**Kick-off: enclosed flatbed CO2 laser cutting machine, 1300 x 900 mm, 80 W**

Our customer supplies machines to sign makers, joiners and model shops. They need a laser cutter for plywood, acrylic and card that they can deliver, level and service on site. Plan for 300 machines a year.

**Work**
- Cutting area 1300 x 900 mm; laser 80 W.
- Traverse speed 1000 mm/s across the machine and 500 mm/s front to back, with 10 and 3 m/s² of acceleration.
- Cuts repeat within 0.2 mm.
- Stock up to 25 mm thick. The bed bears 50 kg, evenly spread.
- Sheets 1220 mm wide and 15 mm thick, longer than the machine, must pass right through for cutting in stages.

**Site**
- Closed, no more than 2.1 m wide and 1.7 m deep; no higher than 2.0 m when open for loading.
- No more than 400 kg. Two people roll it into place on an uneven floor.
- Workshop at 5 to 40 °C, with smoke and falling scrap.
- One person opens and closes it for loading with no more than 70 N.
- A technician can change and realign the laser source with hand tools.

**Connections**
- 230 V 50 Hz through an IEC C14 inlet, 800 W at most.
- Chiller, blower and air pump stand beside the machine: 8 mm bore hoses for water and air, 150 mm flexible duct for smoke.
- Jobs arrive by USB.

**Safety**
- Laser class 1 to EN 60825-1 in normal use; electrical equipment to EN 60204-1.
- The beam stops when the operator opens the machine or the cooling water stops.

**Our shop**
We are a sheet-metal and light machining shop. At this volume there will be no press dies or moulds, and we have no mill that can face a welded frame of this size.

**Design reasoning**

## What the sheet, the beam and the doorway demand

The head must cover 1300 x 900 mm inside a 2.1 x 1.7 m outline. That leaves about 400 mm at each side for guides, electrics and walls. Through-feeding needs a clear slot at bed height, front and rear, so nothing structural may cross it low down. There is no cutting force. The loads are the 50 kg on the bed, the acceleration of the moving parts, and hands on the lid.

## Moving light instead of moving sheets

| Choice | Taken | Alternative, and why it loses |
|---|---|---|
| What moves | Mirrors and lens; the tube lies still at the rear | A bed moving in both axes sweeps 2600 x 1800 mm, more than the site allows. A tube on the gantry drags water and 18 kV through a chain |
| X guide | One size 15 profile rail on a hollow beam: 6.2 kg, sags 0.03 mm under the head | Two 20 mm steel rods: 7.5 kg, sag 0.18 mm |
| Y drive | One motor, a cross shaft, two belts | Two motors: if one loses steps, the gantry racks |
| Levelling | Slotted shims under rails and bed | Facing the welded deck needs a mill that we lack |
| Stock height | Fixed bed, sliding lens barrel | A lifting bed would have to carry 50 kg inside the smoke funnel |

The tube is 1280 mm long and fits across the 1820 mm body. Three mirrors lead the beam to the lens. Its path varies from 0.64 to 2.84 m, so the spot will differ between corners.

## Keeping the gantry square and quick

The rails stand 1520 mm apart. Counting only the beam's upper cell (I = 250 000 mm⁴), the 8 N head gives 8 × 1520³ / (48 × 70 000 × 250 000) = 0.03 mm of sag.

Both axes use 24-tooth pulleys and 3 mm pitch belts 15 mm wide. A direct drive would move 72 mm a motor turn, or 0.36 mm a full step. A 2:1 stage in X makes that 0.18 mm, and 3:1 in Y makes it 0.12 mm. Both stages use the same 357 mm belt.

- **X:** 1.2 N m × 2 / 11.46 mm = 209 N at standstill. I count on 60 N at 1000 mm/s (1667 rpm). The need at 10 m/s² is about 31 N, an estimate that includes rotor, pulleys and friction.
- **Y:** 1.9 N m × 3 / 11.46 mm = 497 N at standstill and 145 N at 500 mm/s. The need at 3 m/s² is about 73 N, also an estimate.

At 73 N in all, each Y belt puts 0.42 N m on the shaft. Even if the shaft were 12 mm thick throughout, it would twist only 0.02 mm at the belt. The large pulley sits close to the middle, so both sides twist nearly alike.

Each rail ends in a rubber pad on a screwed stop. A block meets it 5 mm beyond the travel.

## A slot right through the body

With the front and rear sills unscrewed, the slots are 1356 mm wide. Three M5 screws hold each sill from outside; inside, the rear one's would lie in the locked tube bay, to which the operator has no key. At the rear, a 40 x 40 mm tube bridges the slot and carries laser tube and Y motor. The lowest part there is the motor's tongue, 18 mm above the blades.

The bed has 29 aluminium blades at 45 mm pitch. Each carries 17 N of the 50 kg and sags 5 × 17 × 946³ / (384 × 70 000 × 5000) = 0.5 mm. A bar 0.3 mm under their middles helps with local loads; it is too slender to matter much under a full, even one. Scrap falls through the funnel into a drawer. Smoke passes over the drawer's low back to the 150 mm spigot.

The lens barrel slides 27.5 mm up in its holder, which puts the focus about 30 mm above the blades.

## Aiming the beam by hand

Each mirror sits in a plate on three knurled screws, held by two springs. The tube's brackets and the first two mirrors' posts shift 4 mm each way, in height and sideways. A hinged rear cover opens the whole tube bay.

## The lid, its springs and its windows

The lid weighs about 20 kg. Two 400 N gas springs give 63 N m against 100 N m of weight when it is shut, so 37 / 0.853 = 43 N lifts it. Open, they give 78 against 29 N m, and 49 / 0.89 = 55 N pulls it down. One spring alone still gives 39 N m and holds it up. Steel hooks stop it at 78 degrees.

The windows are 4 mm acrylic. Over 20 K they grow 58 × 10⁻⁶ × 20 × 592 = 0.7 mm more than the steel, or 0.35 mm a side. Their 5.5 mm holes leave 0.75 mm round M4 screws.

## Pieces for 300 machines a year

| Pieces | Material | Process and what it asks |
|---|---|---|
| Panels, doors, lid skin, tray, tube brackets | Steel DC01, 1 to 2 mm | Laser and brake; inside radius equal to the thickness |
| Deck, cheeks, ribs, leg plates | Steel S235, 3 to 10 mm | Laser; threads tapped in jigs |
| Body and lid frames | S235 tube, 40 x 40 and 40 x 20 mm | Sawn, welded |
| Beam, rail bearers, mirror blocks, blades | Aluminium 6063-T6 | Extruded, sawn; constant section |
| End plates, bearing blocks, belt clamps, carriage | Aluminium 6061-T6 | Milled in two set-ups |
| Lens holder, barrel, nozzle, mirror rings | Aluminium 6061-T6 | Turned |
| Shafts | Steel C45 | Turned; journals ground to k5 |
| Adjusters | Brass C360 | Turned in one chucking |
| Windows; buffers | Acrylic; EPDM | Laser |

None of these needs a press die or mould; the aluminium sections need dies at the extruder.

Bought: tube and saddles, optics, rails, motors, belts, pulleys, bearings, drag chains, gas springs, hinges, locks, castors, feet and electrical units.

## Water to the left, high voltage to the right

The electrical plate fills the right bay. The tube's anode lies toward that side, near the laser supply. The water fittings are over the empty left bay, and a tray under the tube is open only at that end.

Motor cable, switch lead, pointer lead and air hose run in a chain beside the right rail. Pointer lead and air hose continue in a second chain to the head. At least 35 mm of each chain stays straight at both ends of travel, more than one link.

The lid switch and the flow switch each pull in a relay. Their contacts, in series, close the laser supply's protection loop. The stop button drops a contactor that feeds the drives and the laser.

## From welded body to first cut

1. Weld and coat body, legs, hood and lid; bolt on the legs.
2. Shim the right rail level and straight as the datum, then set the left.
3. Fit the Y drive, bed and sills. Build gantry and head on the bench, mount them, square the gantry, then lock the shaft couplings.
4. Fit the X motor, the other two mirrors, the drag chains, the tube and the wired electrical plate.
5. Lower the hood, hang the lid, fit the windows last, and align the beam.

The side doors and bay covers give access for service.

## Verdict on each target

The safety switches with their relay, the tunnels, the tube's terminals, the stronger castors and the matching of tube current and supply called for below aren't in the model that follows. All five hold up its release.

- **Area:** met, 1300 x 900 mm. The outermost blades stand 20 mm inside the reach at each side.
- **80 W:** tube rated so; power at the lens to be tested in all corners.
- **Speed and acceleration:** the estimates leave nearly twice the force needed; to be tested.
- **Repeat within 0.2 mm:** to be tested. There are no encoders, so lost steps go unnoticed until the next homing.
- **25 mm stock:** met, about 30 mm. Focus is set by hand.
- **50 kg on the bed:** met; the blades sag 0.5 mm, and 17 × 946 / 8 / 370 = 5 N/mm² is far below their yield of 170.
- **Through-feed 1220 x 15 mm:** met, 1356 x 18 mm. With the front sill off, the lid's pads lose their seat and it settles 3 mm onto the front panel; the front tunnel must give them a new one.
- **Size:** met. 1.84 m wide over the door hinges, 1.46 m deep from handle to spigot, 1.72 m high with the lid open. The body leaves 1.70 − 1.37 = 0.33 m of depth for both tunnels together; whether that is enough is to be checked.
- **400 kg:** about 300 kg, an estimate; to be weighed. On an uneven floor two diagonal castors can bear nearly all of it, 150 kg each, but are rated for 120: stronger ones must take their place. Rolling it with two people is to be tested. The feet reach 12 mm below the wheels with full thread; whether that levels the customers' floors is to be asked.
- **Lid force 70 N:** 43 and 55 N by estimate at 20 °C. The gas pressure follows the temperature: 47 N to lift at 5 °C, 61 N to close at 40 °C; to be tested.
- **5 to 40 °C:** met for the windows' growth; the rest to be tested. Scrap falls clear of the Y rails, whose bearers stand 75 mm outside the bed's opening; how much smoke settles on rails and mirrors is to be tested.
- **Laser change with hand tools:** missed as yet. Cover, saddle caps and adjusters need nothing else, but how the two leads join the tube's pins has to be worked out. Screw terminals would spare soldering; the anode's must fit inside its insulating boot and be tested at 35 kV, which the supply can reach before the tube strikes.
- **Connections:** met with a C14 inlet, 8 mm barbs, a 150 mm spigot and a USB-B socket. The 800 W limit isn't shown: the tube's 18 kV × 30 mA = 540 W exceeds its supply's 500 W, and 250 W of rating for drives and logic makes 790 W before losses. Tube current and supply must be matched, and the mains draw worked out.
- **Class 1 and EN 60204-1:** class 1 is missed. The scrap drawer opens under the bed with neither lock nor switch, and with the sills off the slots stay open. EN 60204-1 is to be tested. The side doors and tube cover have keyed locks but no switches, so the keys must stay with the technician. Drawer, sills, lid, side doors and tube cover each need a two-channel safety switch on a monitored safety relay that cuts the laser supply's mains, with a keyed override for aligning. For through-feed, screening tunnels must take the sills' places and work their switches; the tunnels' length has to be worked out, and they take up floor front and rear.
- **Beam stop:** missed at the scrap drawer and the sills, which have no switches yet. Lid and water flow both open the loop; to be tested. One stuck relay would leave the beam on with the lid open, which the second channel prevents.

design.py (build123d, millimetres) builds the pieces and their assembly, and ends with product, the parts list, where each made piece names the folder of its shop programs. Its other words: bodies: what moves as one, the first standing still; joins: how the copies of a body hold; joints: a tree, each at 0 in the pose drawn; stops: copies that meet at the end of a range; loops: pins that close a linkage; couples: gears, screws, belts and cables; cables: drawn only; order: each copy with the way it comes from, and how far; show: about six seconds of the product at work; slings: cloth or cord fast to two bodies; carries: the load of its use; yearly: how many are made in a year; spec: the ratings, loads, sizes and flows of such a product; drives: what moves each axis; tools: tool points with their payload. Part 1 of 5:

FILE: design.py
"""Flatbed CO2 laser cutter, 1300 x 900, 80 W: welded cabinet, belt-driven gantry and three-mirror flying optics.

x runs to the right from the middle, y back from the front face, z up from the floor. Cabinet panels are drawn where they stand, the lid's
as shut, and the gantry's about its rail.
"""
import math
from functools import cache

from build123d import *


# ---- cabinet
HALF, DEPTH, TOP = 910, 1370, 930  # half the width, depth, top of the shoulders
NOSE_Y, NOSE_Z = 110, 882  # where the front slope ends
OPENING = 704  # half the opening between the shoulders
SEAM = 612  # the hood stands on the body here
WAIST_LOW, WAIST_HIGH, INSET = 407, 450, 16  # chamfer over the lower band, and the band's set-back
FLOOR_Z, DECK_Z, DECK_T = 237, 560, 5  # floor's underside, deck's top and thickness
T, T2 = 1.5, 2  # panel sheet and load-bearing sheet; each bends on its own thickness
RIM, GAP = 25, 2  # panel flanges; gap round doors and lid
SKIRT, FLOOR_TOP = FLOOR_Z - T, FLOOR_Z + T
TUBE, TUBE_WALL = 40, 2  # frame tube
POST_YS, TIE_Z, DECK_TIE_Y, FRAME_END = (140, 1210), 450, 1080, 20  # posts, ties, and set-back of the frame rails
LEG_X, LEG_W, LEG_Y, LEG_LOW, LEG_PLATE_T = 740, 166, 70, 42, 10  # middle, width, set-back, lower edge, plates inside
LEG_BOLT_X, LEG_BOLT_Y, LEG_PLATE_Y = 45, 470, (455, 585)  # from the leg's middle; the posts stand on these plates
CASTOR_H, CASTOR_HOLES, WHEEL_R, TRAIL = 100, (51.5, 61.5), 37.5, 30
FRONT_GEAR, REAR_GEAR = ((-47, 45), (14, 78)), ((-12, 150), (32, 43))  # castor and foot: outward from the leg's middle, and in from its end
SILL_HALF, SILL_SCREWS = 678, [(x, 545) for x in (-600, 0, 600)]  # strips that close the pass-through slots, and their screws (x, z), put in from outside
SHIM, SHIM_T = (40, 24), 1  # slotted packs that level the rails and the bed, 0 to 2 thick as needed
BAY_MID, BAY_HALF, BAY_Z, BAY_LAP = 670, 580, (262, 530), 18  # side openings of the electrical and service bays
BAY_SCREWS = [(y, z) for y in (-560, 0, 560) for z in (252, 540)]
VENT_PITCH, VENT_W = 12, 5
DOOR_Y, DOOR_Z, DOOR_L, DOOR_H, DOOR_HINGES = 660, 765, 960, 230, (-70, 70)  # openings of the shoulder doors, and the hinges up their front edges
DOOR_FLANGE, JAMB, LID_JAMB = 14, 15, 8  # depth of the doors; how far the jambs reach behind the doors, and into the lid's opening
HOOD_FLANGE, HOOD_SCREWS = 36, [(HALF - 26, y) for y in (120, 660, 1180)]
CHEEK_LIP, CHEEK_T, PARTITION_Y, BEAM_PORT, HOOD_BAR_Y = 32, 4, 1238, 60, 1030
COVER_Y, COVER_HALF, COVER_HINGES = 1241, 860, (-600, 0, 600)  # tube cover: hinge line, half width, hinges
COVER_FLANGE, COVER_LOCK_X, COVER_PULL, COVER_REST = 12, 815, (380, 690), (690, 1135)  # its lower flange, locks, pulls (x, z) and rubber rests beside the cheeks (x, y)
HINGE_RISE, HINGE_L, HINGE_LEAF, HINGE_HOLE, HINGE_PITCH = 5, 50, 22, 14, 30
LOCK_IN, LOCK_GRIP, KEEPER_W = 35, 16, 60  # cam lock from the opening's edge, and its cam behind the door's face
DRAWER_HALF, DRAWER_Z, DRAWER_END, DRAWER_H = 167, (271, 387), 760, 100
RUNNER, RUNNER_Z = 20, 275  # angle runners under the drawer
KICKER_GAP, KICKER_BACK = 2, 60  # the same angles over it, set back so that its front can be lifted
DRAWER_OUT, DRAWER_LUG = 560, (60, 20, 6)  # drawn so far, a lug under it meets the front band
HATCH_X, HATCH_HALF, HATCH_Z, HATCH_PIVOT = -794, 84, (262, 378), 11.5
CATCH_HOLES = [(x, INSET + T + 8) for x in (-14, 14)]
PULL, PULL_CUT = (88, 44), (80, 36)
DUCT_HALF, DUCT_TOP, OUTLET = 170, 404, 150  # smoke duct on the floor, and half the funnel's outlet
SPIGOT_D, SPIGOT_L, SPIGOT_Z = 150, 45, 322  # for 150 mm flexible duct
SPIGOT_HOLES = [(x, z) for x in (-92, 92) for z in (-62, 62)]
BED_Y, BED_HALF_X, BED_HALF_Y, FUNNEL_RIM = 550, 665, 485, 30  # the deck's opening
BLADES, BLADE_PITCH, BLADE_T, BLADE_H, BED_Z = 29, 45, 5, 25, 580
BAR_SCREWS = [(x, -498) for x in (-600, -300, 0, 300, 600)]
KEYPAD, KEYPAD_CUT, KEYPAD_X = (164, 100), (136, 76), 807
KEYPAD_HOLES = [(x, y) for x in (-75, 75) for y in (-43, 43)]
STOP_AT, START_AT, KEY_AT = (738, 160), (795, 160), (842, 160)  # 22 mm button holes on the right shoulder

# ---- lid
LID_HALF, LID_Y, LID_OPEN, LID_T, PAD_T = OPENING - GAP, 815, 78, 1, 3  # half width, hinge line, angle, skin, pads
LID_TUBE, LID_TUBE_H, LID_TUBE_WALL = 40, 20, 1.2
LID_RISE = LID_T + LID_TUBE_H  # shut, the lid stands its own thickness above the shoulders
LID_TOP, LID_Z, LID_BACK = TOP + LID_RISE, TOP - HINGE_RISE, LID_Y - HINGE_RISE  # its top, its hinge pins and its rear face
LID_HINGES, LID_CROSS_Y, KEY_HOLE = (-620, 0, 620), 132, 8.5  # KEY_HOLE lets the hinge screws into the tube
WINDOW_X, WINDOW_Y, WINDOW_W, WINDOW_L, PANE_T, STRIP, STRIP_T = 328, 460, 572, 528, 4, 20, 5
STRIP_LONG_HOLES, STRIP_SHORT_HOLES = (-280, 0, 280), (-110, 110)
HANDLE_SPAN, HANDLE_OUT, HANDLE_D, HANDLE_R, HANDLE_Z, BACKING_T = 84, 38, 8, 12, 690, 3
DOUBLER_W, DOUBLER_T = 34, 3  # strips in the hinge bar, under the outer hinges' screws
STRUT_LID, STRUT_Z, STRUT_SPARE = (705, TOP + LID_TUBE_H / 2), 830, 3  # stud in the shut lid's side tube (y, z); height of the stud on the shoulder; stroke left when open
STRUT_BOSS_D, STRUT_BOSS_L, STRUT_BOSS_TAP, STRUT_BRACKET_T = 14, LID_TUBE + 3, 16, 4
STRUT_BRACKET_HOLES, STRUT_LUG = [(y, 38) for y in (-16, 16)], 26  # the bracket's screws, and the cheek's lower edge, from the stud
STAY_X, STAY_T = 693, 5  # the lid's hooks
STOP_R, STOP_ANGLE, STOP_D, STOP_L, STOP_SLEEVE = 90, -52, 16, 14, 24  # rubber-sleeved pin that ends the opening, from the hinge and from plumb
LID_SWITCH, LID_SWITCH_L = (230, 914), 50  # M12 x 1 proximity switch in the right cheek

# ---- gas spring 8/18
STRUT_L = 385  # length extended, between the balls' middles
STRUT_STROKE = 150  # stroke
STRUT_ROD = 8  # rod diameter
STRUT_TUBE = 18  # tube diameter
STRUT_BODY = 192  # tube length
STRUT_BALL = 10  # ball diameter
STRUT_RISE = 11  # ball's middle above the bracket
STRUT_HEAD = 16  # socket's outer diameter
STRUT_SHANK = 10  # socket's shank diameter
STRUT_END = 20  # ball's middle to the shank's end
STRUT_TH = 6  # stud's thread
STRUT_TL = 12.5  # length of the stud's thread
STRUT_HEX = 8  # across the stud's flats

# ---- gantry
X_TRAVEL, Y_TRAVEL, Y_MID = 1300, 900, 600  # Y_MID: the X rail at mid-travel
HEAD_X, GANTRY_Y = -333, 585
RAIL_X, RAIL_PITCH, RAIL_SEAT, BLOCK_H, BLOCK_L, BLOCK_HOLES = 760, 60, 9.7, 28, 61.4, 26  # profile rail 15
Y_RAIL_MID, Y_RAIL_L, X_RAIL_L, Y_BLOCKS, BLOCK_THREAD = 593, 1102, 1392, (-62, 48), 5
END_STOP, END_STOP_W, END_STOP_HOLES = 15, 28, (-6, 6)  # square bar across each end of a rail
BUFFER_T, BUFFER_H = 10, 22  # rubber pad on it, astride the rail; a block meets it 5 mm beyond the travel
BEARER_W, BEARER_H, BEARER_WALL, BEARER_Y = 40, 30, 6, (25, 1230)
SEAT_YS, SEAT_T, SEAT_OUTER, SEAT_INNER = (200, 705, 1160), 9, 36, 9  # feet under the bearers and their screws
SEAT_Z = DECK_Z + SHIM_T
BEARER_TOP = SEAT_Z + SEAT_T + BEARER_H
END_PLATE_T, END_PLATE_X, END_PLATE_Y = 10, (715, 778), (-84, 70)
BEAM_Z, BEAM_HALF, BEAM_H, BEAM_STEP, BEAM_WALL = BEARER_TOP + BLOCK_H + END_PLATE_T, 775, 52, 22, 6
BEAM_FRONT, BEAM_FACE, BEAM_BACK, BEAM_BACK_WALL = -38, -13, 22, 4  # lower cell, upper cell, back
BEAM_TOP = BEAM_Z + BEAM_H
BEAM_SCREWS = [(x, y) for x in (728, 765) for y in (-24, 5)]
RISER_XS, RISER_H, PLATE_T = (736, 762), 18, 5  # under the motor and mirror plates
PLATE_Z = BEAM_TOP + RISER_H
TRAY_XS, TRAY_SCREW_Z = (-640, -320, 0, 320, 640), 668

# ---- drives: HTD 3M belts 15 wide on NEMA 23 steppers
PITCH, BELT_W, BELT_BACK, BELT_LAND, TOOTH = 3, 15, 0.8, 0.38, 1.15
SMALL, X_LARGE, Y_LARGE, SHORT_BELT = 24, 48, 72, 357  # teeth; length of both reduction belts
PULLEY_FACE, PULLEY_FLANGE, PULLEY_HUB = 16.3, 1.2, 7.5
PULLEY_MID = PULLEY_HUB + PULLEY_FLANGE + PULLEY_FACE / 2
PULLEY_R = SMALL * PITCH / (2 * math.pi)
MOTOR, MOTOR_HOLES, MOTOR_PILOT, X_MOTOR_L, Y_MOTOR_L = 56.4, 47.14, 38.1, 56, 76  # NEMA 23 face
FLAT, FLAT_L = 0.5, 10  # flats under the set screws
SHOULDER, RELIEF_W, RELIEF = 1, 1.5, 0.3  # height of the shafts' shoulders, and the grinding relief at each
SHAFT_PRESS, SEAT_PRESS, HUB_PLAY = 0.005, 0.01, 0.04  # on the diameter: k5 shafts and M7 seats of the ball bearings; bores of pulleys and couplings
X_PULLEY, X_BELT_Y, X_BELT_Z = 717, -29, 680
FORK_W, FORK_H, FORK_GAP, FORK_RELIEF, FORK_FOOT, FORK_SCREWS = 28, 46, (9.5, 38), 2, 8, (42, 52)
X_SHAFT_Z, X_SHAFT_L, X_IDLER_L = BEAM_Z + BEAM_STEP + 1, 80, 49
Y_BELT_X, IDLER_Y, SHAFT_Y, SHAFT_D = 797, 51, 1194, 12
SHAFT_Z = BEAM_Z + BELT_BACK + PULLEY_R
STUB_HALF, SHAFT_END, SHAFT_GAP = 106, 807, 4  # with a coupling slid aside, the reduction belt passes through the gap
COUPLING_D, COUPLING_L, COUPLING_SCREWS = 30, 44, [(5, 10.5, z) for z in (-11, 11)]
Y_BLOCK_X, SHAFT_BLOCK_T, SHAFT_BLOCK_FOOT, SHAFT_BLOCK_SCREW = 19, 14, 12, 28  # the motor's bearing block; all three
Y_PLATE_SCREWS, Y_PLATE_SHIFT = [(x, -28) for x in (-10, 10)], 3  # the motor's plate slides this far up or down on its block
IDLER_SCREWS, IDLER_PLATE_T, IDLER_SLEEVE = [(IDLER_Y + y, 585) for y in (15, 45)], 6, 24
CLAMP, CLAMP_T, CLAMP_TEETH, CLAMP_GROOVE = 36, 6, 11, (BELT_W + 3, 2, 1.3)
CLAMP_HOLES = [(x, y) for x in (-12, 12) for y in (-13.5, 13.5)]
X_CHAIN, X_CHAIN_Y, X_CHAIN_LEAD, X_CHAIN_END = (26, 16, 32), 42, -10, 30  # width, height, radius; its line; moving end from its carriage's middle; fixed end
Y_CHAIN, Y_CHAIN_X, Y_CHAIN_LEAD = (36, 18, 65), 846, 10
Y_CHAIN_END = Y_MID + Y_CHAIN_LEAD
X_LINKS, Y_LINKS = (44, 20), (29, 25)  # count and pitch; more than a link stays straight at each end of the travel
CHAIN_WALL, CHAIN_TONGUE = 3, 24  # end tongues
SENSOR, SENSOR_L, SENSOR_HOLE, SENSOR_PITCH, SENSOR_SEAT = 18, 40, 34, 11, 15  # home switches
X_HOME, Y_HOME = (-710, 19), (1132, 623)  # their faces, (x, y) and (y, z); a steel flag passes each at 3 mm, 5 mm before the buffer
FLAG_L, FLAG_HOLES, X_FLAG, Y_FLAG = 38, (4, 10.5), -20.5, 42  # the flags and where they begin

# ---- optics
LENS_Y, BEAM_X, TUBE_Y = -64, -800, 1303  # the beam's three legs
CARRIAGE_Z, CARRIAGE_T, CARRIAGE_X = BEAM_TOP + BLOCK_H, 6, (-36, 29)  # the right edge clears the large pulley with the buffer squeezed
MOUNT_FACE, MOUNT, MOUNT_GAP, APERTURE = 26, 50, 5, 15  # mirror to the block's faces, block's height, mirror to its back, beam holes
OPTIC_Z = CARRIAGE_Z + CARRIAGE_T + MOUNT_FACE
TILT_Z, MIRROR_D, MIRROR_T, MIRROR_FACE_D, RING_D, RING_THREAD = (-1, 8), 25, 3, 22.5, 27, 6  # tilt plate about the mirror's face; ring M27 x 1
ADJUSTERS, SPRINGS = [(-19, -19), (19, -19), (19, 19)], [(0, -20), (20, 9.5)]
ADJUSTER_L, SPRING_L, SPRING_FREE, SPRING_D, SPRING_WIRE = 22, 12, 16, 6.4, 0.8
ADJUST, POST_IN, POST_D, POST_L = 4, 18, 12, 32  # the tube and the first two mirrors shift so far each way, in height and sideways; the mirrors' posts, M12 x 1
HEAD_SCREWS, HANGER_SCREWS, HANGER_T = [(-17, y) for y in (-12, 12)], (-30, 24), 6
HOLDER_D, HOLDER_Z, HOLDER_BODY, HOLDER_L, HOLDER_THREAD = 28, 676, 34, 47, 24  # thread M24 x 1
HOLDER_RING_D, HOLDER_RING_T = 30, 4  # locks the holder with its clamp screw to the left
BARREL_D, BARREL_L, OPTIC_THREAD, FOCUS_SCREW_Z = 20, 58, 22, 682  # thread M22 x 1
NOZZLE_Z, NOZZLE_TOP, LENS_Z, LENS_D, AIR_Z = 588, 643, 633, 18, 622
LENS_EDGE, WASHER_T, WASHER_SQUEEZE = 2, 2, 0.4
BARREL_Z = LENS_Z + LENS_EDGE + WASHER_T - WASHER_SQUEEZE
POINTER_TILT, POINTER_BEND, POINTER_OUT = 28, 20, 12
TUBE_D, TUBE_L, TUBE_X = 80, 1280, BEAM_X + MOUNT_FACE + 25  # 80 W tube and its output end
SADDLE_XS, SADDLE_SCREW, SADDLE_EAR = (-490, 270), 49, 16  # the cap's screws, and their seats over the tube's axis
BRACKET_HALF, BRACKET_YS, BRACKET_FOOT, BRACKET_SCREW_Z = 26, (-14, 14), 20, 680  # slotted angle behind each saddle
BRIDGE_Y, BRIDGE_Z, BRIDGE_HALF, BRIDGE_LEG_T, TONGUE_T = 1260, 606, SILL_HALF + GAP, 5, 8  # carries tube and Y motor over the pass-through
DRIP_X, DRIP_Y, DRIP_Z, DRIP_H = (-700, BRIDGE_HALF + BRIDGE_LEG_T), (BRIDGE_Y - TUBE / 2, 1337), BRIDGE_Z + TUBE + T2, 14  # tray under the tube, open at the left
COLUMN_X, DRAIN_X = -835, -860  # the first mirror's column; drain in the rear panel

# ---- electrics and services; places on the electrical plate are (y, z)
PANEL_T, PANEL_Z, RIVET_HOLE, RIVET_HEAD = 4, (268, 512), 7, 1  # the plate stands on rivet nuts M5
PANEL_X = RAIL_X + TUBE / 2 + RIVET_HEAD + PANEL_T
PANEL_SCREWS = [(y, z) for y in POST_YS for z in (285, 495)]
CONTROLLER_AT, CONTROLLER_HOLES = (270, 430), [(x, y) for x in (-95, 95) for y in (-45, 45)]
CONTROLLER_PLUGS = [(x, y) for y in (-48, 48) for x in (-60, -20, 20, 60)] + [(20, 0), (60, 0)]
DRIVER_AT, DRIVER_HOLES, DRIVER_PLUGS = [(470, 455), (610, 455)], [(-56, 0), (56, 0)], [(x, 24) for x in (-32, 0, 32)]
DRIVE_SUPPLY_AT, DRIVE_SUPPLY_HOLES = (520, 335), [(x, y) for x in (-115, 115) for y in (-40, 40)]
LOGIC_SUPPLY_AT, LOGIC_SUPPLY_HOLES = (760, 462), [(-57, 0), (57, 0)]
LASER_SUPPLY_AT, LASER_SUPPLY_HOLES = (1040, 375), [(x, y) for x in (-120, 120) for y in (-93, 93)]
TERMINALS_AT, TERMINAL_HOLES = (760, 395), [(-54, 0), (54, 0)]
DIN_AT, DIN_HOLES, BREAKER_X, CONTACTOR_X = (755, 320), [(-60, 0), (60, 0)], 28, -22
CABLE_RINGS, CABLE_RING, RING_HOLES = [(y, 497) for y in (865, 1060)], (62, 110), [(-15, 0), (15, 0)]  # the long runs are tied into these
EQUIPMENT = [  # piece, place, holes, thickness under the screws' heads; all are screwed on from the front
    ("Controller", CONTROLLER_AT, CONTROLLER_HOLES, 2), *(("Stepper driver", at, DRIVER_HOLES, 2) for at in DRIVER_AT), ("Drive supply", DRIVE_SUPPLY_AT, DRIVE_SUPPLY_HOLES, 2),
    ("Logic supply", LOGIC_SUPPLY_AT, LOGIC_SUPPLY_HOLES, 2), ("Laser supply", LASER_SUPPLY_AT, LASER_SUPPLY_HOLES, 2), ("Terminal strip", TERMINALS_AT, TERMINAL_HOLES, 4), ("DIN rail", DIN_AT, DIN_HOLES, 1),
    *(("Cable ring", at, RING_HOLES, 2) for at in CABLE_RINGS)]
BOARD_AT, BOARD, BOARD_T, BOARD_LIFT = (270, 315), (100, 64), 1.6, 8
BOARD_HOLES = [(x, y) for x in (-45, 45) for y in (-27, 27)]
BOARD_TERMINALS, BOARD_TERMINAL_Y = [13 * k - 32.5 for k in range(6)], 24
EARTH_AT, TAG_L, TAG_T, STUD_FLANGE = (860, 290), 22.5, 0.8, 1
GROMMETS = {"front": (850, 30), "chain": (Y_CHAIN_X, 690), "home": (700, Y_HOME[0]), "motor": (707, 1214), "tube": (820, TUBE_Y), "flow": (716, BRIDGE_Y)}
GROMMET_D = 32
FAN_AT, FAN_HOLES, INLET_AT, INLET_HOLES = (640, 440), [(x, z) for x in (-52.5, 52.5) for z in (-52.5, 52.5)], (840, 300), (-20, 20)
USB_AT, USB_HOLES = (840, 380), [(-9.5, 12), (9.5, -12)]
WATER_IN, WATER_OUT, AIR_IN = (-735, 580), (-770, 580), (Y_CHAIN_X, 520)  # bulkhead fittings in the rear panel, (x, z); the water stays over the empty left bay
FLOW_AT, FLOW_HOLES = (-650, 1308), [(0, -18), (0, 18)]

# ---- ISO metric threads and fasteners
COARSE = {3: 0.5, 4: 0.7, 5: 0.8, 6: 1, 8: 1.25, 10: 1.5, 12: 1.75, 16: 2}
CLEAR = {3: 3.4, 4: 4.5, 5: 5.5, 6: 6.6, 8: 9, 10: 11, 12: 12.5, 16: 17.5}
CAP_HEAD = {3: (5.5, 2.5), 4: (7, 3), 5: (8.5, 4), 6: (10, 5), 8: (13, 6)}  # ISO 4762: head, key
BUTTON_HEAD = {3: (5.7, 1.65, 2), 4: (7.6, 2.2, 2.5), 5: (9.5, 2.75, 3), 6: (10.5, 3.3, 4), 8: (14, 4.4, 5)}  # ISO 7380: head, height, key
NUT = {4: (7, 3.2), 16: (24, 14.8)}  # ISO 4032: across flats, height
CLINCH = {4: (5.4, 7.9), 5: (6.4, 8.7)}  # shank, body
WASHER_M5, PANEL_NUT = (5.3, 10, 1), (12, 17, 4)  # ISO 7089: bore, outside, height; thread, across flats, height

X, Y, Z = Vector(1, 0, 0), Vector(0, 1, 0), Vector(0, 0, 1)
UP, DOWN = (Align.CENTER, Align.CENTER, Align.MIN), (Align.CENTER, Align.CENTER, Align.MAX)
CUT, SIDES = Mode.SUBTRACT, (-1, 1)
WAIST = [(INSET, SKIRT), (INSET, WAIST_LOW), (0, WAIST_HIGH), (0, SEAM)]  # the body's wall: (set-back, z)
ROOF = [(0, SEAM), (0, NOSE_Z), (NOSE_Y, TOP), (DEPTH, TOP), (DEPTH, SEAM)]  # the shoulder's side view
LID_LINE = [(0, SEAM + PAD_T), (0, NOSE_Z + LID_RISE), (NOSE_Y, LID_TOP), (LID_BACK, LID_TOP)]


# ---------------------------------------------------------------- sketches and features

def outline(points):
    """A face through the points (u, v), or (u, v, corner radius)."""
    corners, edges = [], []
    for before, here, after in zip([points[-1], *points], points, [*points[1:], points[0]]):
        p = Vector(*here[:2])
        a, b = (Vector(*before[:2]) - p).normalized(), (Vector(*after[:2]) - p).normalized()
        if len(here) == 2:
            corners.append((p, None, p))
        else:
            half = math.radians(a.get_angle(b)) / 2
            run = here[2] / math.tan(half)
            corners.append((p + a * run, p + (a + b).normalized() * (here[2] / math.sin(half) - here[2]), p + b * run))
    for (start, mid, end), (following, _, _) in zip(corners, [*corners[1:], corners[0]]):
        if mid is not None:
            edges.append(Edge.make_three_point_arc(start, mid, end))
        if (following - end).length > 1e-6:
            edges.append(Edge.make_line(end, following))
    face = Face(Wire(edges))
    return face if face.normal_at().Z > 0 else -face


def shifted(points, t):
    """The line that runs t to the right of the points."""
    ways = [(Vector(*b) - Vector(*a)).normalized().cross(Z) for a, b in zip(points, points[1:])]
    moved = [Vector(*p) + (a + b) * (t / (1 + a.dot(b))) for p, a, b in zip(points, [ways[0], *ways], [*ways, ways[-1]])]
    return [(p.X, p.Y) for p in moved]


def bent(points, t):
    """Section of a sheet t thick that lies to the right of the points, with an inside radius of t at each bend."""
    left, right = list(points), shifted(points, t)
    for k in range(1, len(points) - 1):
        a, b, c = (Vector(*p) for p in points[k - 1:k + 2])
        turns_right = (b - a).cross(c - b).Z < 0
        left[k], right[k] = (*left[k], 2 * t if turns_right else t), (*right[k], t if turns_right else 2 * t)
    return outline(left + right[::-1])


def symmetric(points):
    """The right half of an outline, and its mirror image."""
    return [*points, *((-p[0], *p[1:]) for p in points[::-1])]


def section(face, plane, start, end, mode=Mode.ADD):
    """Extrudes a face on Plane.XY, YZ or XZ from start to end, along z, x or y."""
    way = Vector(*(abs(v) for v in plane.z_dir))
    extrude(Pos(way * start) * (plane * face), end - start, dir=way, mode=mode)


def block(xs, ys, zs, mode=Mode.ADD):
    """A box between the given limits."""
    with Locations((sum(xs) / 2, sum(ys) / 2, sum(zs) / 2)):
        Box(*(abs(b - a) for a, b in (xs, ys, zs)), mode=mode)


def facing(points, way):
    """Places at the points, with their z along way."""
    return [Plane(p, z_dir=way).location for p in points]


def rod(points, way, d, length, mode=Mode.ADD):
    with Locations(*facing(points, way)):
        Cylinder(d / 2, length, align=UP, mode=mode)


def drill(points, way, d, depth):
    """Plain holes, or through threads at their major diameter."""
    rod(points, way, d, depth, CUT)


def tap(points, way, d, depth):
    """Blind threads, with three pitches of core hole under them."""
    drill(points, way, d, depth)
    drill(points, way, d - COARSE[d], depth + 3 * COARSE[d])


def turned(profile, mode=Mode.ADD):
    """Revolves the half section (radius, z) about z."""
    revolve(Plane.XZ * outline(profile), Axis.Z, mode=mode)


def hexagon(across, start, end, mode=Mode.ADD):
    r = across / math.sqrt(3)
    section(outline([(r * math.cos(k * math.pi / 3), r * math.sin(k * math.pi / 3)) for k in range(6)]), Plane.XY, start, end, mode)


def rounded(us, vs, r):
    return outline([(us[0], vs[0], r), (us[1], vs[0], r), (us[1], vs[1], r), (us[0], vs[1], r)])


def about(middle, size):
    return middle - size / 2, middle + size / 2


def at_z(points, z):
    return [(x, y, z) for x, y in points]


def at_x(points, x):
    return [(x, y, z) for y, z in points]


def at_y(points, y):
    return [(x, y, z) for x, z in points]


def offsets(points, origin):
    return [(origin[0] + u, origin[1] + v) for u, v in points]


def square(pitch):
    return [(u * pitch / 2, v * pitch / 2) for u in SIDES for v in SIDES]


def row(count, pitch):
    return [(k - (count - 1) / 2) * pitch for k in range(count)]


def rail_holes(length):
    return row(int((length - 12) // RAIL_PITCH) + 1, RAIL_PITCH)


def stop_places(length):
    """Middles of the end stops, from the middle of their rail."""
    return about(0, length + END_STOP)


def chain_runs(chain, links, moving):
    """Straight lengths from a drag chain's bend to its fixed end, and to its moving end, which lies so far beyond the fixed one."""
    straight = math.prod(links) - math.pi * chain[2]
    return (straight - moving) / 2, (straight + moving) / 2


def chain_holes(chain):
    """Screws in a drag chain's end tongue, from the last link: (along, across)."""
    return [(CHAIN_TONGUE - 8, s * (chain[0] / 2 - 4)) for s in SIDES]


def centres(large):
    """Distance between a large pulley and the motor's under the reduction belt."""
    step, c = (large - SMALL) * PITCH / (2 * math.pi), SHORT_BELT / 3
    for _ in range(20):
        lean = math.asin(step / c)
        c = (SHORT_BELT - (large + SMALL) * PITCH / 2 - 2 * step * lean) / (2 * math.cos(lean))
    return c


def swing(r, angle, aside=0):
    """(y, z) at r from the lid's hinge, angle behind plumb, and aside further round."""
    s, c = math.sin(math.radians(angle)), math.cos(math.radians(angle))
    return LID_Y + r * s + aside * c, LID_Z - r * c + aside * s


def hinge_holes(middles, line):
    return [(m + s * HINGE_PITCH / 2, line) for m in middles for s in SIDES]


def lock_hole(place):
    """Double-D hole for a 19 mm cam lock."""
    with BuildSketch() as hole:
        Circle(19.3 / 2)
        Rectangle(16.3, 20, mode=Mode.INTERSECT)
    extrude(place * hole.sketch, 2 * T, both=True, mode=CUT)


# ---------------------------------------------------------------- frames that pieces and holes share

LID = Pos(0, LID_Y, LID_Z) * Rot(-LID_OPEN, 0, 0) * Pos(0, -LID_Y, -LID_Z)
GANTRY, HEAD = Pos(0, GANTRY_Y, 0), Pos(HEAD_X, GANTRY_Y, 0)
SLOPE = Plane((KEYPAD_X, NOSE_Y / 2, (NOSE_Z + TOP) / 2), X, (0, NOSE_Z - TOP, NOSE_Y)).location
PANEL = Plane.YZ.offset(PANEL_X).location
COVER_LOCKS = [Plane((s * COVER_LOCK_X, DEPTH, SEAM + LOCK_IN), X, Y).location for s in SIDES]
DOOR_LOCK = Pos(DOOR_L / 2 - LOCK_IN, 0, 0) * Rot(0, 0, -90)
LID_INNER = LID_HALF - 1 - LID_TUBE  # between the side tubes
STRUT_X, STRUT_TOP = OPENING - STRUT_BRACKET_T - STRUT_RISE, (LID * Pos(LID_INNER + LID_TUBE - STRUT_BOSS_L - STRUT_RISE, *STRUT_LID)).position  # the right spring's balls
STRUT_Y = STRUT_TOP.Y - math.sqrt((STRUT_L - STRUT_SPARE) ** 2 - (STRUT_TOP.Z - STRUT_Z) ** 2 - (STRUT_TOP.X - STRUT_X) ** 2)
STOP_PIN = swing(STOP_R, STOP_ANGLE)
X_MOTOR_Y, Y_MOTOR_RISE = X_BELT_Y + centres(X_LARGE), centres(Y_LARGE)
SEATS = [(s * RAIL_X, y) for s in SIDES for y in SEAT_YS]
SEAT_SCREWS = [(x + s * SEAT_OUTER, y) for x, y in SEATS for s in SIDES]
MOTOR_BLOCK_SCREWS = [(Y_BLOCK_X, SHAFT_Y + s * SHAFT_BLOCK_SCREW) for s in SIDES]
BED_SCREWS = [(x, BED_Y + s * y) for x, y in BAR_SCREWS for s in SIDES]
LEG_BOLTS = [(s * LEG_X + u * LEG_BOLT_X, DEPTH / 2 + v * LEG_BOLT_Y) for s in SIDES for u in SIDES for v in SIDES]
Y_CHAIN_SCREWS = [(Y_CHAIN_X + v, Y_CHAIN_END + u) for u, v in chain_holes(Y_CHAIN)]
Y_CHAIN_ARM = [(Y_CHAIN_X + v, u + Y_CHAIN_LEAD) for u, v in chain_holes(Y_CHAIN)]
X_CHAIN_SCREWS, X_CHAIN_ARM = (offsets(chain_holes(X_CHAIN), (x, X_CHAIN_Y)) for x in (X_CHAIN_END, X_CHAIN_LEAD))
WINDOW_HOLES = [*((x, s * (WINDOW_L + STRIP) / 2) for x in STRIP_LONG_HOLES for s in SIDES), *((s * (WINDOW_W + STRIP) / 2, y) for y in STRIP_SHORT_HOLES for s in SIDES)]
WINDOW_SCREWS = [p for s in SIDES for p in offsets(WINDOW_HOLES, (s * WINDOW_X, WINDOW_Y))]
LID_FRAME = shifted([(0, SEAM + PAD_T + LID_TUBE), *LID_LINE[1:]], LID_T + LID_TUBE_H / 2)  # middle of the side tubes
Y_FLAG_X = RAIL_X - (BEARER_W + SENSOR) / 2
HANGER_Y = X_BELT_Y - PULLEY_R - BELT_BACK  # back of the X belt's front run


# ---------------------------------------------------------------- body

def square_tube(length):
    section(rounded(about(0, TUBE), about(0, TUBE), 2 * TUBE_WALL), Plane.YZ, *about(0, length))
    section(rounded(about(0, TUBE - 2 * TUBE_WALL), about(0, TUBE - 2 * TUBE_WALL), TUBE_WALL), Plane.YZ, *about(0, length), CUT)


@cache
def make_floor():
    edge = INSET + 2 * T
    with BuildPart() as floor:
        section(rounded((edge - HALF, HALF - edge), (edge, DEPTH - 2 * T), 3), Plane.XY, FLOOR_Z, FLOOR_TOP)
        drill(at_z(LEG_BOLTS, FLOOR_Z), Z, CLEAR[10], T)
    return floor.part


@cache
def make_post():
    low, high = FLOOR_TOP, DECK_Z - DECK_T - TUBE
    with BuildPart() as post:
        square_tube(high - low)
        drill([(z - (low + high) / 2, 0, TUBE / 2) for y, z in PANEL_SCREWS[:2]], -Z, RIVET_HOLE, TUBE_WALL)
    return post.part


@cache
def make_frame_rail():
    with BuildPart() as rail:
        square_tube(DEPTH - 2 * FRAME_END)
    return rail.part


@cache
def make_frame_tie():
    with BuildPart() as tie:
        square_tube(2 * RAIL_X - TUBE)
        drill([(RAIL_X / 2, 0, -TUBE / 2)], Z, 5.5, TUBE_WALL)  # vent
    return tie.part


@cache
def make_leg_tie():
    with BuildPart() as tie:
        square_tube(2 * LEG_X - LEG_W - 1)
    return tie.part


@cache
def make_deck():
    with BuildPart() as deck:
        with BuildSketch(Plane.XY.offset(DECK_Z)):
            add(rounded((T - HALF, HALF - T), (T, DEPTH - T), 4))
            add(rounded((-BED_HALF_X, BED_HALF_X), about(BED_Y, 2 * BED_HALF_Y), 4), mode=CUT)
            with Locations(*GROMMETS.values()):
                Circle(GROMMET_D / 2, mode=CUT)
        extrude(amount=-DECK_T)
        drill(at_z([*SEAT_SCREWS, *BED_SCREWS], DECK_Z), -Z, 5, DECK_T)
        drill(at_z(Y_CHAIN_SCREWS, DECK_Z), -Z, 3, DECK_T)
    return deck.part


@cache
def make_front_panel():
    with BuildPart() as panel:
        section(bent(WAIST[1:], T), Plane.YZ, -HALF, HALF)
        for s in SIDES:  # the ends follow the waist
            section(outline([(s * (HALF - INSET), WAIST_LOW), (s * HALF, WAIST_HIGH - 1), (s * (HALF + 1), WAIST_HIGH - 1), (s * (HALF + 1), 0), (s * (HALF - INSET), 0)]), Plane.XZ, -1, 2 * RIM, CUT)
        section(rounded((-SILL_HALF, SILL_HALF), (DECK_Z, TOP), 1), Plane.XZ, -1, 2 * RIM, CUT)  # pass-through slot
        drill(at_y(SILL_SCREWS, 0), Y, CLINCH[5][0], T)
    return panel.part


@cache
def make_front_band():
    with BuildPart() as band:
        section(bent([(INSET + RIM, SKIRT), *WAIST[:2]], T), Plane.YZ, INSET - HALF, HALF - INSET)
        section(rounded((-DRAWER_HALF, DRAWER_HALF), DRAWER_Z, 1), Plane.XZ, 0, 2 * INSET, CUT)
        section(rounded(about(HATCH_X, 2 * HATCH_HALF), HATCH_Z, 1), Plane.XZ, 0, 2 * INSET, CUT)
    return band.part


@cache
def make_side_panel_right():
    with BuildPart() as panel:
        section(bent([(HALF - u, z) for u, z in [(INSET + RIM, SKIRT), *WAIST, (HOOD_FLANGE, SEAM)]][::-1], T), Plane.XZ, 0, DEPTH)
        section(outline([*shifted(WAIST, T), (DEPTH - T, SEAM), (DEPTH - T, SKIRT)]), Plane.YZ, 0, HALF + 1, Mode.INTERSECT)
        for ends in ((0, INSET + RIM + 1), (DEPTH - RIM - 1, DEPTH)):  # room for the flanges of the front band and the rear panel
            block((0, HALF + 1), ends, (0, SKIRT + 3 * T), CUT)
        section(rounded(about(BAY_MID, 2 * BAY_HALF), (0, BAY_Z[1]), 8), Plane.YZ, 0, HALF + 1, CUT)
        drill(at_x(offsets(BAY_SCREWS, (BAY_MID, 0)), HALF), -X, CLINCH[4][0], INSET + T)
        drill(at_z(HOOD_SCREWS, SEAM), -Z, CLINCH[5][0], T)
    return panel.part


@cache
def make_side_panel_left():
    with BuildPart() as panel:
        add(make_side_panel_right().mirror(Plane.YZ))
    return panel.part


@cache
def make_bay_sill():
    with BuildPart() as sill:
        section(bent([(HALF - INSET, BAY_Z[0]), (HALF - INSET, SKIRT), (HALF - INSET - RIM, SKIRT)], T), Plane.XZ, -BAY_HALF, BAY_HALF)
        drill(at_x(BAY_SCREWS, HALF), -X, CLINCH[4][0], INSET + T)
    return sill.part


@cache
def make_rear_panel():
    with BuildPart() as panel:
        section(bent([(DEPTH, SEAM), (DEPTH, SKIRT), (DEPTH - RIM, SKIRT)], T), Plane.YZ, -HALF, HALF)
        section(outline(symmetric([(HALF - u, z) for u, z in WAIST])), Plane.XZ, 0, DEPTH + 1, Mode.INTERSECT)
        with BuildSketch(Plane.XZ.offset(-DEPTH)):
            add(rounded((-SILL_HALF, SILL_HALF), (DECK_Z, TOP), 1))  # pass-through slot
            add(rounded(about(DRAIN_X, 40), (DECK_Z, DECK_Z + VENT_W), 1))
            with Locations((0, SPIGOT_Z)):
                Circle(SPIGOT_D / 2 - 4)
                with Locations(*SPIGOT_HOLES):
                    Circle(CLINCH[4][0] / 2)
            with Locations(FAN_AT):
                for x in row(9, VENT_PITCH):
                    with Locations((x, 0)):
                        SlotOverall(round(2 * math.sqrt(56 ** 2 - x ** 2)), 7, rotation=90)
                with Locations(*FAN_HOLES):
                    Circle(CLEAR[4] / 2)
            with Locations(INLET_AT):
                RectangleRounded(27.5, 47.5, 2)  # IEC 60320 C14 inlet with switch and fuse
                with Locations(*[(x, 0) for x in INLET_HOLES]):
                    Circle(CLEAR[3] / 2)
            with Locations(USB_AT):
                Circle(24 / 2)  # D-series panel socket
                with Locations(*USB_HOLES):
                    Circle(CLEAR[3] / 2)
            with Locations(WATER_IN, WATER_OUT, AIR_IN):
                Circle(CLEAR[12] / 2)
            with Locations(*SILL_SCREWS):
                Circle(CLINCH[5][0] / 2)
        extrude(amount=T, mode=CUT)
    return panel.part


@cache
def make_bay_cover():
    line = [(INSET, BAY_Z[0] - BAY_LAP), *WAIST[1:3], (0, BAY_Z[1] + BAY_LAP)]
    with BuildPart() as cover:
        section(bent([(HALF - u, z) for u, z in line], T), Plane.XZ, *about(0, 2 * (BAY_HALF + BAY_LAP)))
        drill(at_x(BAY_SCREWS, HALF + T), -X, CLEAR[4], INSET + T)
        with BuildSketch(Plane.YZ.offset(HALF)):
            with Locations(*[(s * BAY_HALF / 2, (WAIST_HIGH + BAY_Z[1]) / 2) for s in SIDES]), GridLocations(VENT_PITCH, 1, 16, 1):
                SlotOverall(50, VENT_W, rotation=90)
        extrude(amount=T, mode=CUT)
    return cover.part


@cache
def make_duct():
    with BuildPart() as duct:
        section(bent([(-DUCT_HALF, FLOOR_TOP), (-DUCT_HALF, DUCT_TOP), (DUCT_HALF, DUCT_TOP), (DUCT_HALF, FLOOR_TOP)], T), Plane.XZ, INSET + T, DEPTH - T)
        section(rounded(about(0, 2 * OUTLET - 4), about(BED_Y, 2 * OUTLET - 4), 4), Plane.XY, DUCT_TOP - T, DUCT_TOP, CUT)
    return duct.part


def funnel_wall(reach, half_length):
    """Flange, rim and slope of one wall, reach from the bed's middle; the slope's edges run down the funnel's hips."""
    top, knee, foot = DECK_Z - DECK_T, Vector(reach, 0, DECK_Z - DECK_T - FUNNEL_RIM), Vector(OUTLET, 0, DUCT_TOP + T)
    slope = Plane(foot, knee - foot, (knee - foot).cross(Y))
    run = (knee - foot).length - 2 * T
    wide = OUTLET + (half_length - OUTLET) * run / (run + 2 * T)
    section(bent([(foot.X, foot.Z), (knee.X, knee.Z), (reach, top), (reach + 20, top)], T), Plane.XZ, -half_length, half_length)
    extrude(slope * outline([(0, -OUTLET), (run, -wide), (run + 80, -wide), (run + 80, wide), (run, wide), (0, OUTLET)]), 60, both=True, mode=Mode.INTERSECT)


@cache
def make_funnel_side():
    with BuildPart() as wall:
        funnel_wall(BED_HALF_X, BED_HALF_Y)
    return wall.part


@cache
def make_funnel_end():
    with BuildPart() as wall:
        funnel_wall(BED_HALF_Y, BED_HALF_X)
        drill([(-y, x, DECK_Z - DECK_T) for x, y in BAR_SCREWS], -Z, 7, T)  # room for the tips of the blade bar's screws
    return wall.part


def angle_bar(length):
    section(outline([(0, 0), (RUNNER, 0), (RUNNER, T2), (T2, T2), (T2, RUNNER), (0, RUNNER)]), Plane.YZ, *about(0, length))


@cache
def make_drawer_runner():
    with BuildPart() as runner:
        angle_bar(DRAWER_END)
    return runner.part


@cache
def make_drawer_stop():
    with BuildPart() as stop:
        angle_bar(2 * DRAWER_HALF - 2)
    return stop.part


@cache
def make_drawer_tray():
    half, top = DRAWER_HALF - T, RUNNER_Z + DRAWER_H
    with BuildPart() as tray:
        section(bent([(half, top), (half, RUNNER_Z), (-half, RUNNER_Z), (-half, top)], T), Plane.XZ, INSET + T, DRAWER_END - 3 * T)
        section(bent([(DRAWER_END, top - 30), (DRAWER_END, RUNNER_Z), (INSET + T, RUNNER_Z)], T), Plane.YZ, 3 * T - half, half - 3 * T)  # low back: smoke passes over it
    return tray.part


@cache
def make_drawer_lug():
    with BuildPart() as lug:
        Box(*DRAWER_LUG, align=DOWN)
    return lug.part


@cache
def make_drawer_front():
    with BuildPart() as front:
        with BuildSketch(Plane.XZ.offset(-INSET - T)):
            with Locations((0, sum(DRAWER_Z) / 2)):
                RectangleRounded(2 * (DRAWER_HALF - T), DRAWER_Z[1] - DRAWER_Z[0] - 2 * T, 1)
                RectangleRounded(*PULL_CUT, 1, mode=CUT)
        extrude(amount=T)
    return front.part


@cache
def make_hatch():
    half = HATCH_HALF - T
    with BuildPart() as hatch:
        section(bent([(half, INSET + 20), (half, INSET), (-half, INSET), (-half, INSET + 20)], T), Plane.XY, HATCH_Z[0] + GAP, HATCH_Z[1] - GAP)
        section(rounded(about(0, PULL_CUT[0]), about(sum(HATCH_Z) / 2, PULL_CUT[1]), 1), Plane.XZ, INSET, INSET + T, CUT)
        drill([(-half, INSET + HATCH_PIVOT, HATCH_Z[0] + HATCH_PIVOT)], X, 5.3, 2 * half)
    return hatch.part


@cache
def make_hatch_frame():
    half, top = HATCH_HALF + 0.5, HATCH_Z[1] + 1 + T
    with BuildPart() as frame:
        section(bent([(-half, HATCH_Z[0] - 5), (-half, top), (half, top), (half, HATCH_Z[0] - 5)], T), Plane.XZ, INSET + T, INSET + T + 30)
        drill([(-half, INSET + HATCH_PIVOT, HATCH_Z[0] + HATCH_PIVOT)], X, 5.3, 2 * half)
        drill(at_z(CATCH_HOLES, top), -Z, CLEAR[3], T)
    return frame.part


PIN_D, PIN_L, PIN_GROOVE_D, PIN_GROOVE = 5, 2 * HATCH_HALF + 6.8, 4, (2, 2.8)  # grooves for DIN 6799 clips, from each end


@cache
def make_hatch_pin():
    r, (a, b) = PIN_D / 2, PIN_GROOVE
    end = [(0, 0), (r - 0.5, 0), (r, 0.5), (r, a), (PIN_GROOVE_D / 2, a), (PIN_GROOVE_D / 2, b), (r, b)]
    with BuildPart() as pin:
        turned([*end, *((u, PIN_L - z) for u, z in end[::-1])])
    return pin.part


@cache
def make_sill():
    with BuildPart() as sill:
        section(bent([(-T, SILL_SCREWS[0][1] - 10), (-T, SEAM), (16, SEAM)], T), Plane.YZ, 1 - SILL_HALF, SILL_HALF - 1)
        drill(at_y(SILL_SCREWS, -T), Y, CLEAR[5], T)
    return sill.part


@cache
def make_shim():
    """Its slot opens toward +y, so that it slides in round a slackened screw."""
    with BuildPart() as shim:
        with BuildSketch():
            RectangleRounded(*SHIM, 2)
            with Locations((0, SHIM[1] / 2)):
                SlotCenterToCenter(SHIM[1], CLEAR[5], rotation=90, mode=CUT)
        extrude(amount=SHIM_T)
    return shim.part


@cache
def make_blade_bar():
    back, web, half = -BED_HALF_Y - 23, 12 - BED_HALF_Y, BED_HALF_X - 15
    with BuildPart() as bar:
        section(bent([(back, SEAT_Z + T2), (web, SEAT_Z + T2), (web, DECK_Z - 25)], T2), Plane.YZ, -half, half)
        with Locations(*[(x, 2.5 - BED_HALF_Y, BED_Z - BLADE_H) for x in row(BLADES, BLADE_PITCH)]):
            Box(BLADE_T + 0.3, 20, BLADE_H, align=(Align.CENTER, Align.MIN, Align.MIN), mode=CUT)
        drill(at_z(BAR_SCREWS, SEAT_Z), Z, CLEAR[5], T2)
    return bar.part


BLADE_SECTION = symmetric([(BLADE_T / 2, 0), (BLADE_T / 2, BLADE_H - 6), (0.5, BLADE_H)])


@cache
def make_blade():
    with BuildPart() as blade:
        section(outline(BLADE_SECTION), Plane.YZ, 3 - BED_HALF_Y, BED_HALF_Y - 3)
    return blade.part


@cache
def make_spigot():
    with BuildPart() as spigot:
        with BuildSketch():
            Circle(SPIGOT_D / 2)
            Circle(SPIGOT_D / 2 - LID_T, mode=CUT)
        extrude(amount=SPIGOT_L)
    return spigot.part


@cache
def make_spigot_flange():
    with BuildPart() as flange:
        with BuildSketch():
            RectangleRounded(210, 166, 8)
            Circle(SPIGOT_D / 2 - 3, mode=CUT)
            with Locations(*SPIGOT_HOLES):
                Circle(CLEAR[4] / 2, mode=CUT)
        extrude(amount=T2)
    return flange.part


# ---------------------------------------------------------------- tube bay

SADDLE_R, SADDLE_T = TUBE_D / 2 + 1, 24
BRACKET_XS = [x + SADDLE_T / 2 for x in SADDLE_XS]
BRACKET_SCREWS = [(x + BRACKET_FOOT, TUBE_Y + y) for x in BRACKET_XS for y in BRACKET_YS]
MIRROR_1_POST = (BEAM_X + POST_IN / math.sqrt(2), TUBE_Y - POST_IN / math.sqrt(2))


@cache
def make_bridge():
    with BuildPart() as bridge:
        square_tube(2 * BRIDGE_HALF)
    return bridge.part


@cache
def make_bridge_leg():
    """Runs back to the rear panel, and so dams spilt water off the cables' grommets."""
    (front, back), top, dam = DRIP_Y, BRIDGE_Z + TUBE, DECK_Z + 30
    with BuildPart() as leg:
        section(outline([(front, DECK_Z), (DEPTH - T, DECK_Z), (DEPTH - T, dam), (back, dam, 6), (back, top), (front, top)]), Plane.YZ, *about(0, BRIDGE_LEG_T))
        drill([(-BRIDGE_LEG_T / 2, BRIDGE_Y, BRIDGE_Z + TUBE / 2)], X, 24, BRIDGE_LEG_T)  # the flow switch's lead runs through the bridge
    return leg.part


@cache
def make_motor_tongue():
    with BuildPart() as tongue:
        section(rounded(about(Y_BLOCK_X, SHIM[0] + 4), (SHAFT_Y - SHAFT_BLOCK_SCREW - 14, BRIDGE_Y + TUBE / 2), 4), Plane.XY, -TONGUE_T, 0)
        drill(at_z(MOTOR_BLOCK_SCREWS, 0), -Z, 5, TONGUE_T)
    return tongue.part


@cache
def make_drip_tray():
    (front, back), low, top = DRIP_Y, DRIP_Z - T2, DRIP_Z + DRIP_H
    with BuildPart() as tray:
        section(bent([(back, top), (back, low), (front, low), (front, top)], T2), Plane.YZ, *DRIP_X)
        drill(at_z(BRACKET_SCREWS, low), Z, CLINCH[5][0], T2)
        drill(at_z(offsets(FLOW_HOLES, FLOW_AT), low), Z, CLINCH[4][0], T2)
    return tray.part


@cache
def make_drip_tray_end():
    with BuildPart() as end:
        section(rounded(DRIP_Y, (DRIP_Z - T2, DRIP_Z + DRIP_H), 1), Plane.YZ, 0, T2)
    return end.part


@cache
def make_tube_bracket():
    """The saddle lies on x = 0; it slides up and down in the upright's slots, and the foot slides sideways on the tray."""
    slot = CLEAR[5] + 2 * ADJUST
    with BuildPart() as bracket:
        section(bent([(BRACKET_FOOT + 12, DRIP_Z), (0, DRIP_Z), (0, BRACKET_SCREW_Z + 14)], T2), Plane.XZ, -BRACKET_HALF, BRACKET_HALF)
        with BuildSketch(Plane.YZ):
            with Locations(*[(y, BRACKET_SCREW_Z) for y in BRACKET_YS]):
                SlotOverall(slot, CLEAR[5], rotation=90)
        with BuildSketch(Plane.XY.offset(DRIP_Z)):
            with Locations(*[(BRACKET_FOOT, y) for y in BRACKET_YS]):
                SlotOverall(slot, CLEAR[5], rotation=90)
        extrude(amount=T2, mode=CUT)
    return bracket.part


@cache
def make_mirror_column():
    with BuildPart() as column:
        square_tube(PLATE_Z - DECK_Z)
        drill([(0, 0, -TUBE / 2)], Z, 5.5, TUBE_WALL)  # vent
    return column.part

def post_slot(spot, turn):
    """In a plate's sketch: a mirror's post slides along the beam that comes to it."""
    with Locations(spot):
        SlotOverall(CLEAR[POST_D] + 2 * ADJUST, CLEAR[POST_D], rotation=turn, mode=CUT)


@cache
def make_mirror_shelf():
    x, y = MIRROR_1_POST
    with BuildPart() as shelf:
        with BuildSketch():
            add(rounded((COLUMN_X - TUBE / 2 - 3, x + 20), about(y, TUBE + 6), 4))
            post_slot(MIRROR_1_POST, 0)
        extrude(amount=PLATE_T)
    return shelf.part


# ---------------------------------------------------------------- legs

@cache
def make_leg_shell():
    """One long side and one end; two make a leg."""
    half, end = LEG_W / 2, DEPTH / 2 - LEG_Y
    with BuildPart() as shell:
        section(bent([(half, end - T2), (half, -end), (-half, -end)], T2), Plane.XY, LEG_LOW, FLOOR_Z)
    return shell.part


@cache
def make_leg_plate():
    with BuildPart() as plate:
        section(rounded(about(0, LEG_W - 2 * T2), LEG_PLATE_Y, 4), Plane.XY, 0, LEG_PLATE_T)
        drill([(s * LEG_BOLT_X, LEG_BOLT_Y, 0) for s in SIDES], Z, 10, LEG_PLATE_T)
    return plate.part


CASTOR_SCREWS = [(u * CASTOR_HOLES[0] / 2, v * CASTOR_HOLES[1] / 2) for u in SIDES for v in SIDES]


def castor_plate(castor, foot):
    section(rounded(about(0, LEG_W - 2 * T2), (T2, max(castor[1], foot[1]) + 45), 4), Plane.XY, *about(0, LEG_PLATE_T))
    drill(at_z(offsets(CASTOR_SCREWS, castor), -LEG_PLATE_T / 2), Z, 8, LEG_PLATE_T)
    drill(at_z([foot], -LEG_PLATE_T / 2), Z, CLEAR[16], LEG_PLATE_T)


@cache
def make_front_castor_plate():
    with BuildPart() as plate:
        castor_plate(*FRONT_GEAR)
    return plate.part


@cache
def make_rear_castor_plate():
    with BuildPart() as plate:
        castor_plate(*REAR_GEAR)
    return plate.part


# ---------------------------------------------------------------- hood

def shoulder_skin():
    section(bent(ROOF, T), Plane.YZ, OPENING, HALF)
    block((0, COVER_HALF + GAP), (COVER_Y - 1, DEPTH + 1), (0, TOP + 1), CUT)


@cache
def make_shoulder_right():
    with BuildPart() as skin:
        shoulder_skin()
        drill(at_z([STOP_AT, START_AT, KEY_AT], TOP), -Z, 22.3, T)
        with BuildSketch(Plane(SLOPE)):
            RectangleRounded(*KEYPAD_CUT, 2)
            with Locations(*KEYPAD_HOLES):
                Circle(CLEAR[3] / 2)
        extrude(amount=-T, mode=CUT)
    return skin.part


@cache
def make_shoulder_left():
    with BuildPart() as skin:
        shoulder_skin()
        mirror(about=Plane.YZ, mode=Mode.REPLACE)
    return skin.part


@cache
def make_shoulder_wall_right():
    inside, low = shifted(ROOF, T), SEAM + 3 * T
    with BuildPart() as wall:
        section(outline([(T, low), *((*p, T) for p in inside[1:4]), (DEPTH - T, low)]), Plane.YZ, HALF - T, HALF)
        section(bent([(HALF, low + 5), (HALF, SEAM), (HALF - HOOD_FLANGE, SEAM)], T), Plane.XZ, RIM + 1, DEPTH - 3 * T)
        section(rounded(about(DOOR_Y, DOOR_L), about(DOOR_Z, DOOR_H), 1), Plane.YZ, HALF - T, HALF, CUT)
        drill([(HALF, y, z) for z, y in hinge_holes([DOOR_Z + v for v in DOOR_HINGES], DOOR_Y - DOOR_L / 2 + 1 - HINGE_HOLE)], -X, CLEAR[4], T)
        drill(at_z(HOOD_SCREWS, SEAM), Z, CLEAR[5], T)
    return wall.part


@cache
def make_shoulder_wall_left():
    with BuildPart() as wall:
        add(make_shoulder_wall_right().mirror(Plane.YZ))
    return wall.part


@cache
def make_cheek():
    """Inner wall of a shoulder: a lip round the opening, with lugs for the stop pin and the gas spring's bracket."""
    inside, lip = shifted(ROOF, T), shifted(ROOF, CHEEK_LIP)
    back, low = PARTITION_Y - T, TOP - CHEEK_LIP
    feet = ((STOP_PIN[0], STOP_PIN[1] - 16, 16), (STRUT_Y, STRUT_Z + STRUT_LUG, 28))  # middle, lower edge, half width
    lugs = [p for y, z, half in feet for p in ((y + half + 24, low, 8), (y + half, z, 10), (y - half, z, 10), (y - half - 24, low, 8))]
    with BuildPart() as cheek:
        section(outline([inside[0], (*inside[1], T), (*inside[2], T), (back, TOP - T), (back, low), *lugs, (*lip[2], 10), (*lip[1], 10), lip[0]]), Plane.YZ, 0, CHEEK_T)
        drill([(0, *STOP_PIN)], X, CLEAR[8], CHEEK_T)
        drill(at_x(offsets(STRUT_BRACKET_HOLES, (STRUT_Y, STRUT_Z)), 0), X, 6, CHEEK_T)
        drill([(0, *LID_SWITCH)], X, 12, CHEEK_T)  # M12 x 1
    return cheek.part


@cache
def make_shoulder_rib():
    """Braces the gas spring's lug against the shoulder's top and wall."""
    inner, low = OPENING + CHEEK_T, STRUT_Z + STRUT_LUG + 2
    with BuildPart() as rib:
        section(outline([(inner, TOP - T), (inner, low), (inner + 20, low, 10), (HALF - T, TOP - 26), (HALF - T, TOP - T)]), Plane.XZ, *about(0, BACKING_T))
    return rib.part


@cache
def make_lid_jamb():
    """Ledge along the cheek's edge, behind the gap round the lid."""
    with BuildPart() as jamb:
        section(bent([*shifted(ROOF, CHEEK_LIP - T)[:3], (STRUT_Y - 60, TOP - CHEEK_LIP + T)], T), Plane.YZ, *about(0, LID_JAMB))
    return jamb.part


@cache
def make_strut_bracket():
    """About the ball stud; y is up."""
    side, up = STRUT_BRACKET_HOLES[1]
    with BuildPart() as bracket:
        section(outline(symmetric([(8, -11, 8), (side + 10, up - 6, 10), (side + 10, up + 10, 6)])), Plane.XY, 0, STRUT_BRACKET_T)
        drill(at_z([(0, 0), *STRUT_BRACKET_HOLES], 0), Z, CLEAR[STRUT_TH], STRUT_BRACKET_T)
    return bracket.part


@cache
def make_top_panel():
    """Its lip carries the lid's hinges; the ledge below them stops stray light."""
    lip, low = LID_Y + HINGE_RISE, TOP - CHEEK_LIP
    with BuildPart() as panel:
        section(bent([(LID_Y - 20, low), (lip, low), (lip, TOP), (COVER_Y - 1, TOP)], T), Plane.YZ, -OPENING, OPENING)
        drill(at_y(hinge_holes(LID_HINGES, LID_Z - HINGE_HOLE), lip), Y, CLEAR[4], T)
        drill(at_z(hinge_holes(COVER_HINGES, COVER_Y - HINGE_HOLE), TOP), -Z, CLEAR[4], T)
    return panel.part


@cache
def make_partition():
    notch, lintel = HALF - HOOD_FLANGE - GAP, BRIDGE_Z + TUBE - 6
    with BuildPart() as partition:
        section(outline(symmetric([(BRIDGE_HALF, lintel, 4), (BRIDGE_HALF, DECK_Z + GAP), (notch, DECK_Z + GAP), (notch, SEAM + 5, 2), (HALF - T, SEAM + 5), (HALF - T, TOP - T)])),
                Plane.XZ, PARTITION_Y - T, PARTITION_Y)
        drill([(BEAM_X, PARTITION_Y, OPTIC_Z)], -Y, BEAM_PORT, T)
    return partition.part


@cache
def make_side_door():
    """Drawn with its outer face on z = 0 and the lock toward +x."""
    half, high = DOOR_L / 2 - GAP, DOOR_H / 2 - GAP
    with BuildPart() as door:
        section(bent([(-high, -DOOR_FLANGE), (-high, 0), (high, 0), (high, -DOOR_FLANGE)], T), Plane.YZ, -half, half)
        drill([(x, y, 0) for y, x in hinge_holes(DOOR_HINGES, 1 + HINGE_HOLE - DOOR_L / 2)], -Z, CLEAR[4], T)
        lock_hole(DOOR_LOCK)
    return door.part


@cache
def make_door_jamb():
    """In the door's axes: welded inside the wall, it reaches behind the door's flange."""
    edge, deep = DOOR_H / 2 + 1, DOOR_FLANGE + 0.5
    with BuildPart() as jamb:
        section(bent([(edge - JAMB, -deep), (edge, -deep), (edge, -T), (edge + JAMB, -T)], T), Plane.YZ, *about(0, DOOR_L))
    return jamb.part


@cache
def make_tube_cover():
    low, (pull_x, pull_z) = SEAM + GAP, COVER_PULL
    with BuildPart() as cover:
        section(bent([(COVER_Y + 1, TOP), (DEPTH, TOP), (DEPTH, low), (DEPTH - COVER_FLANGE, low)], T), Plane.YZ, -COVER_HALF, COVER_HALF)
        for s, lock in zip(SIDES, COVER_LOCKS):
            block((s * (COVER_LOCK_X - KEEPER_W / 2 - GAP), s * COVER_HALF), (0, DEPTH), (0, low + 3 * T), CUT)  # the flange ends at the keepers
            section(rounded(about(s * pull_x, PULL_CUT[0]), about(pull_z, PULL_CUT[1]), 1), Plane.XZ, DEPTH - T, DEPTH, CUT)
            lock_hole(lock)
        drill(at_z(hinge_holes(COVER_HINGES, COVER_Y + HINGE_HOLE), TOP), -Z, CLEAR[4], T)
    return cover.part
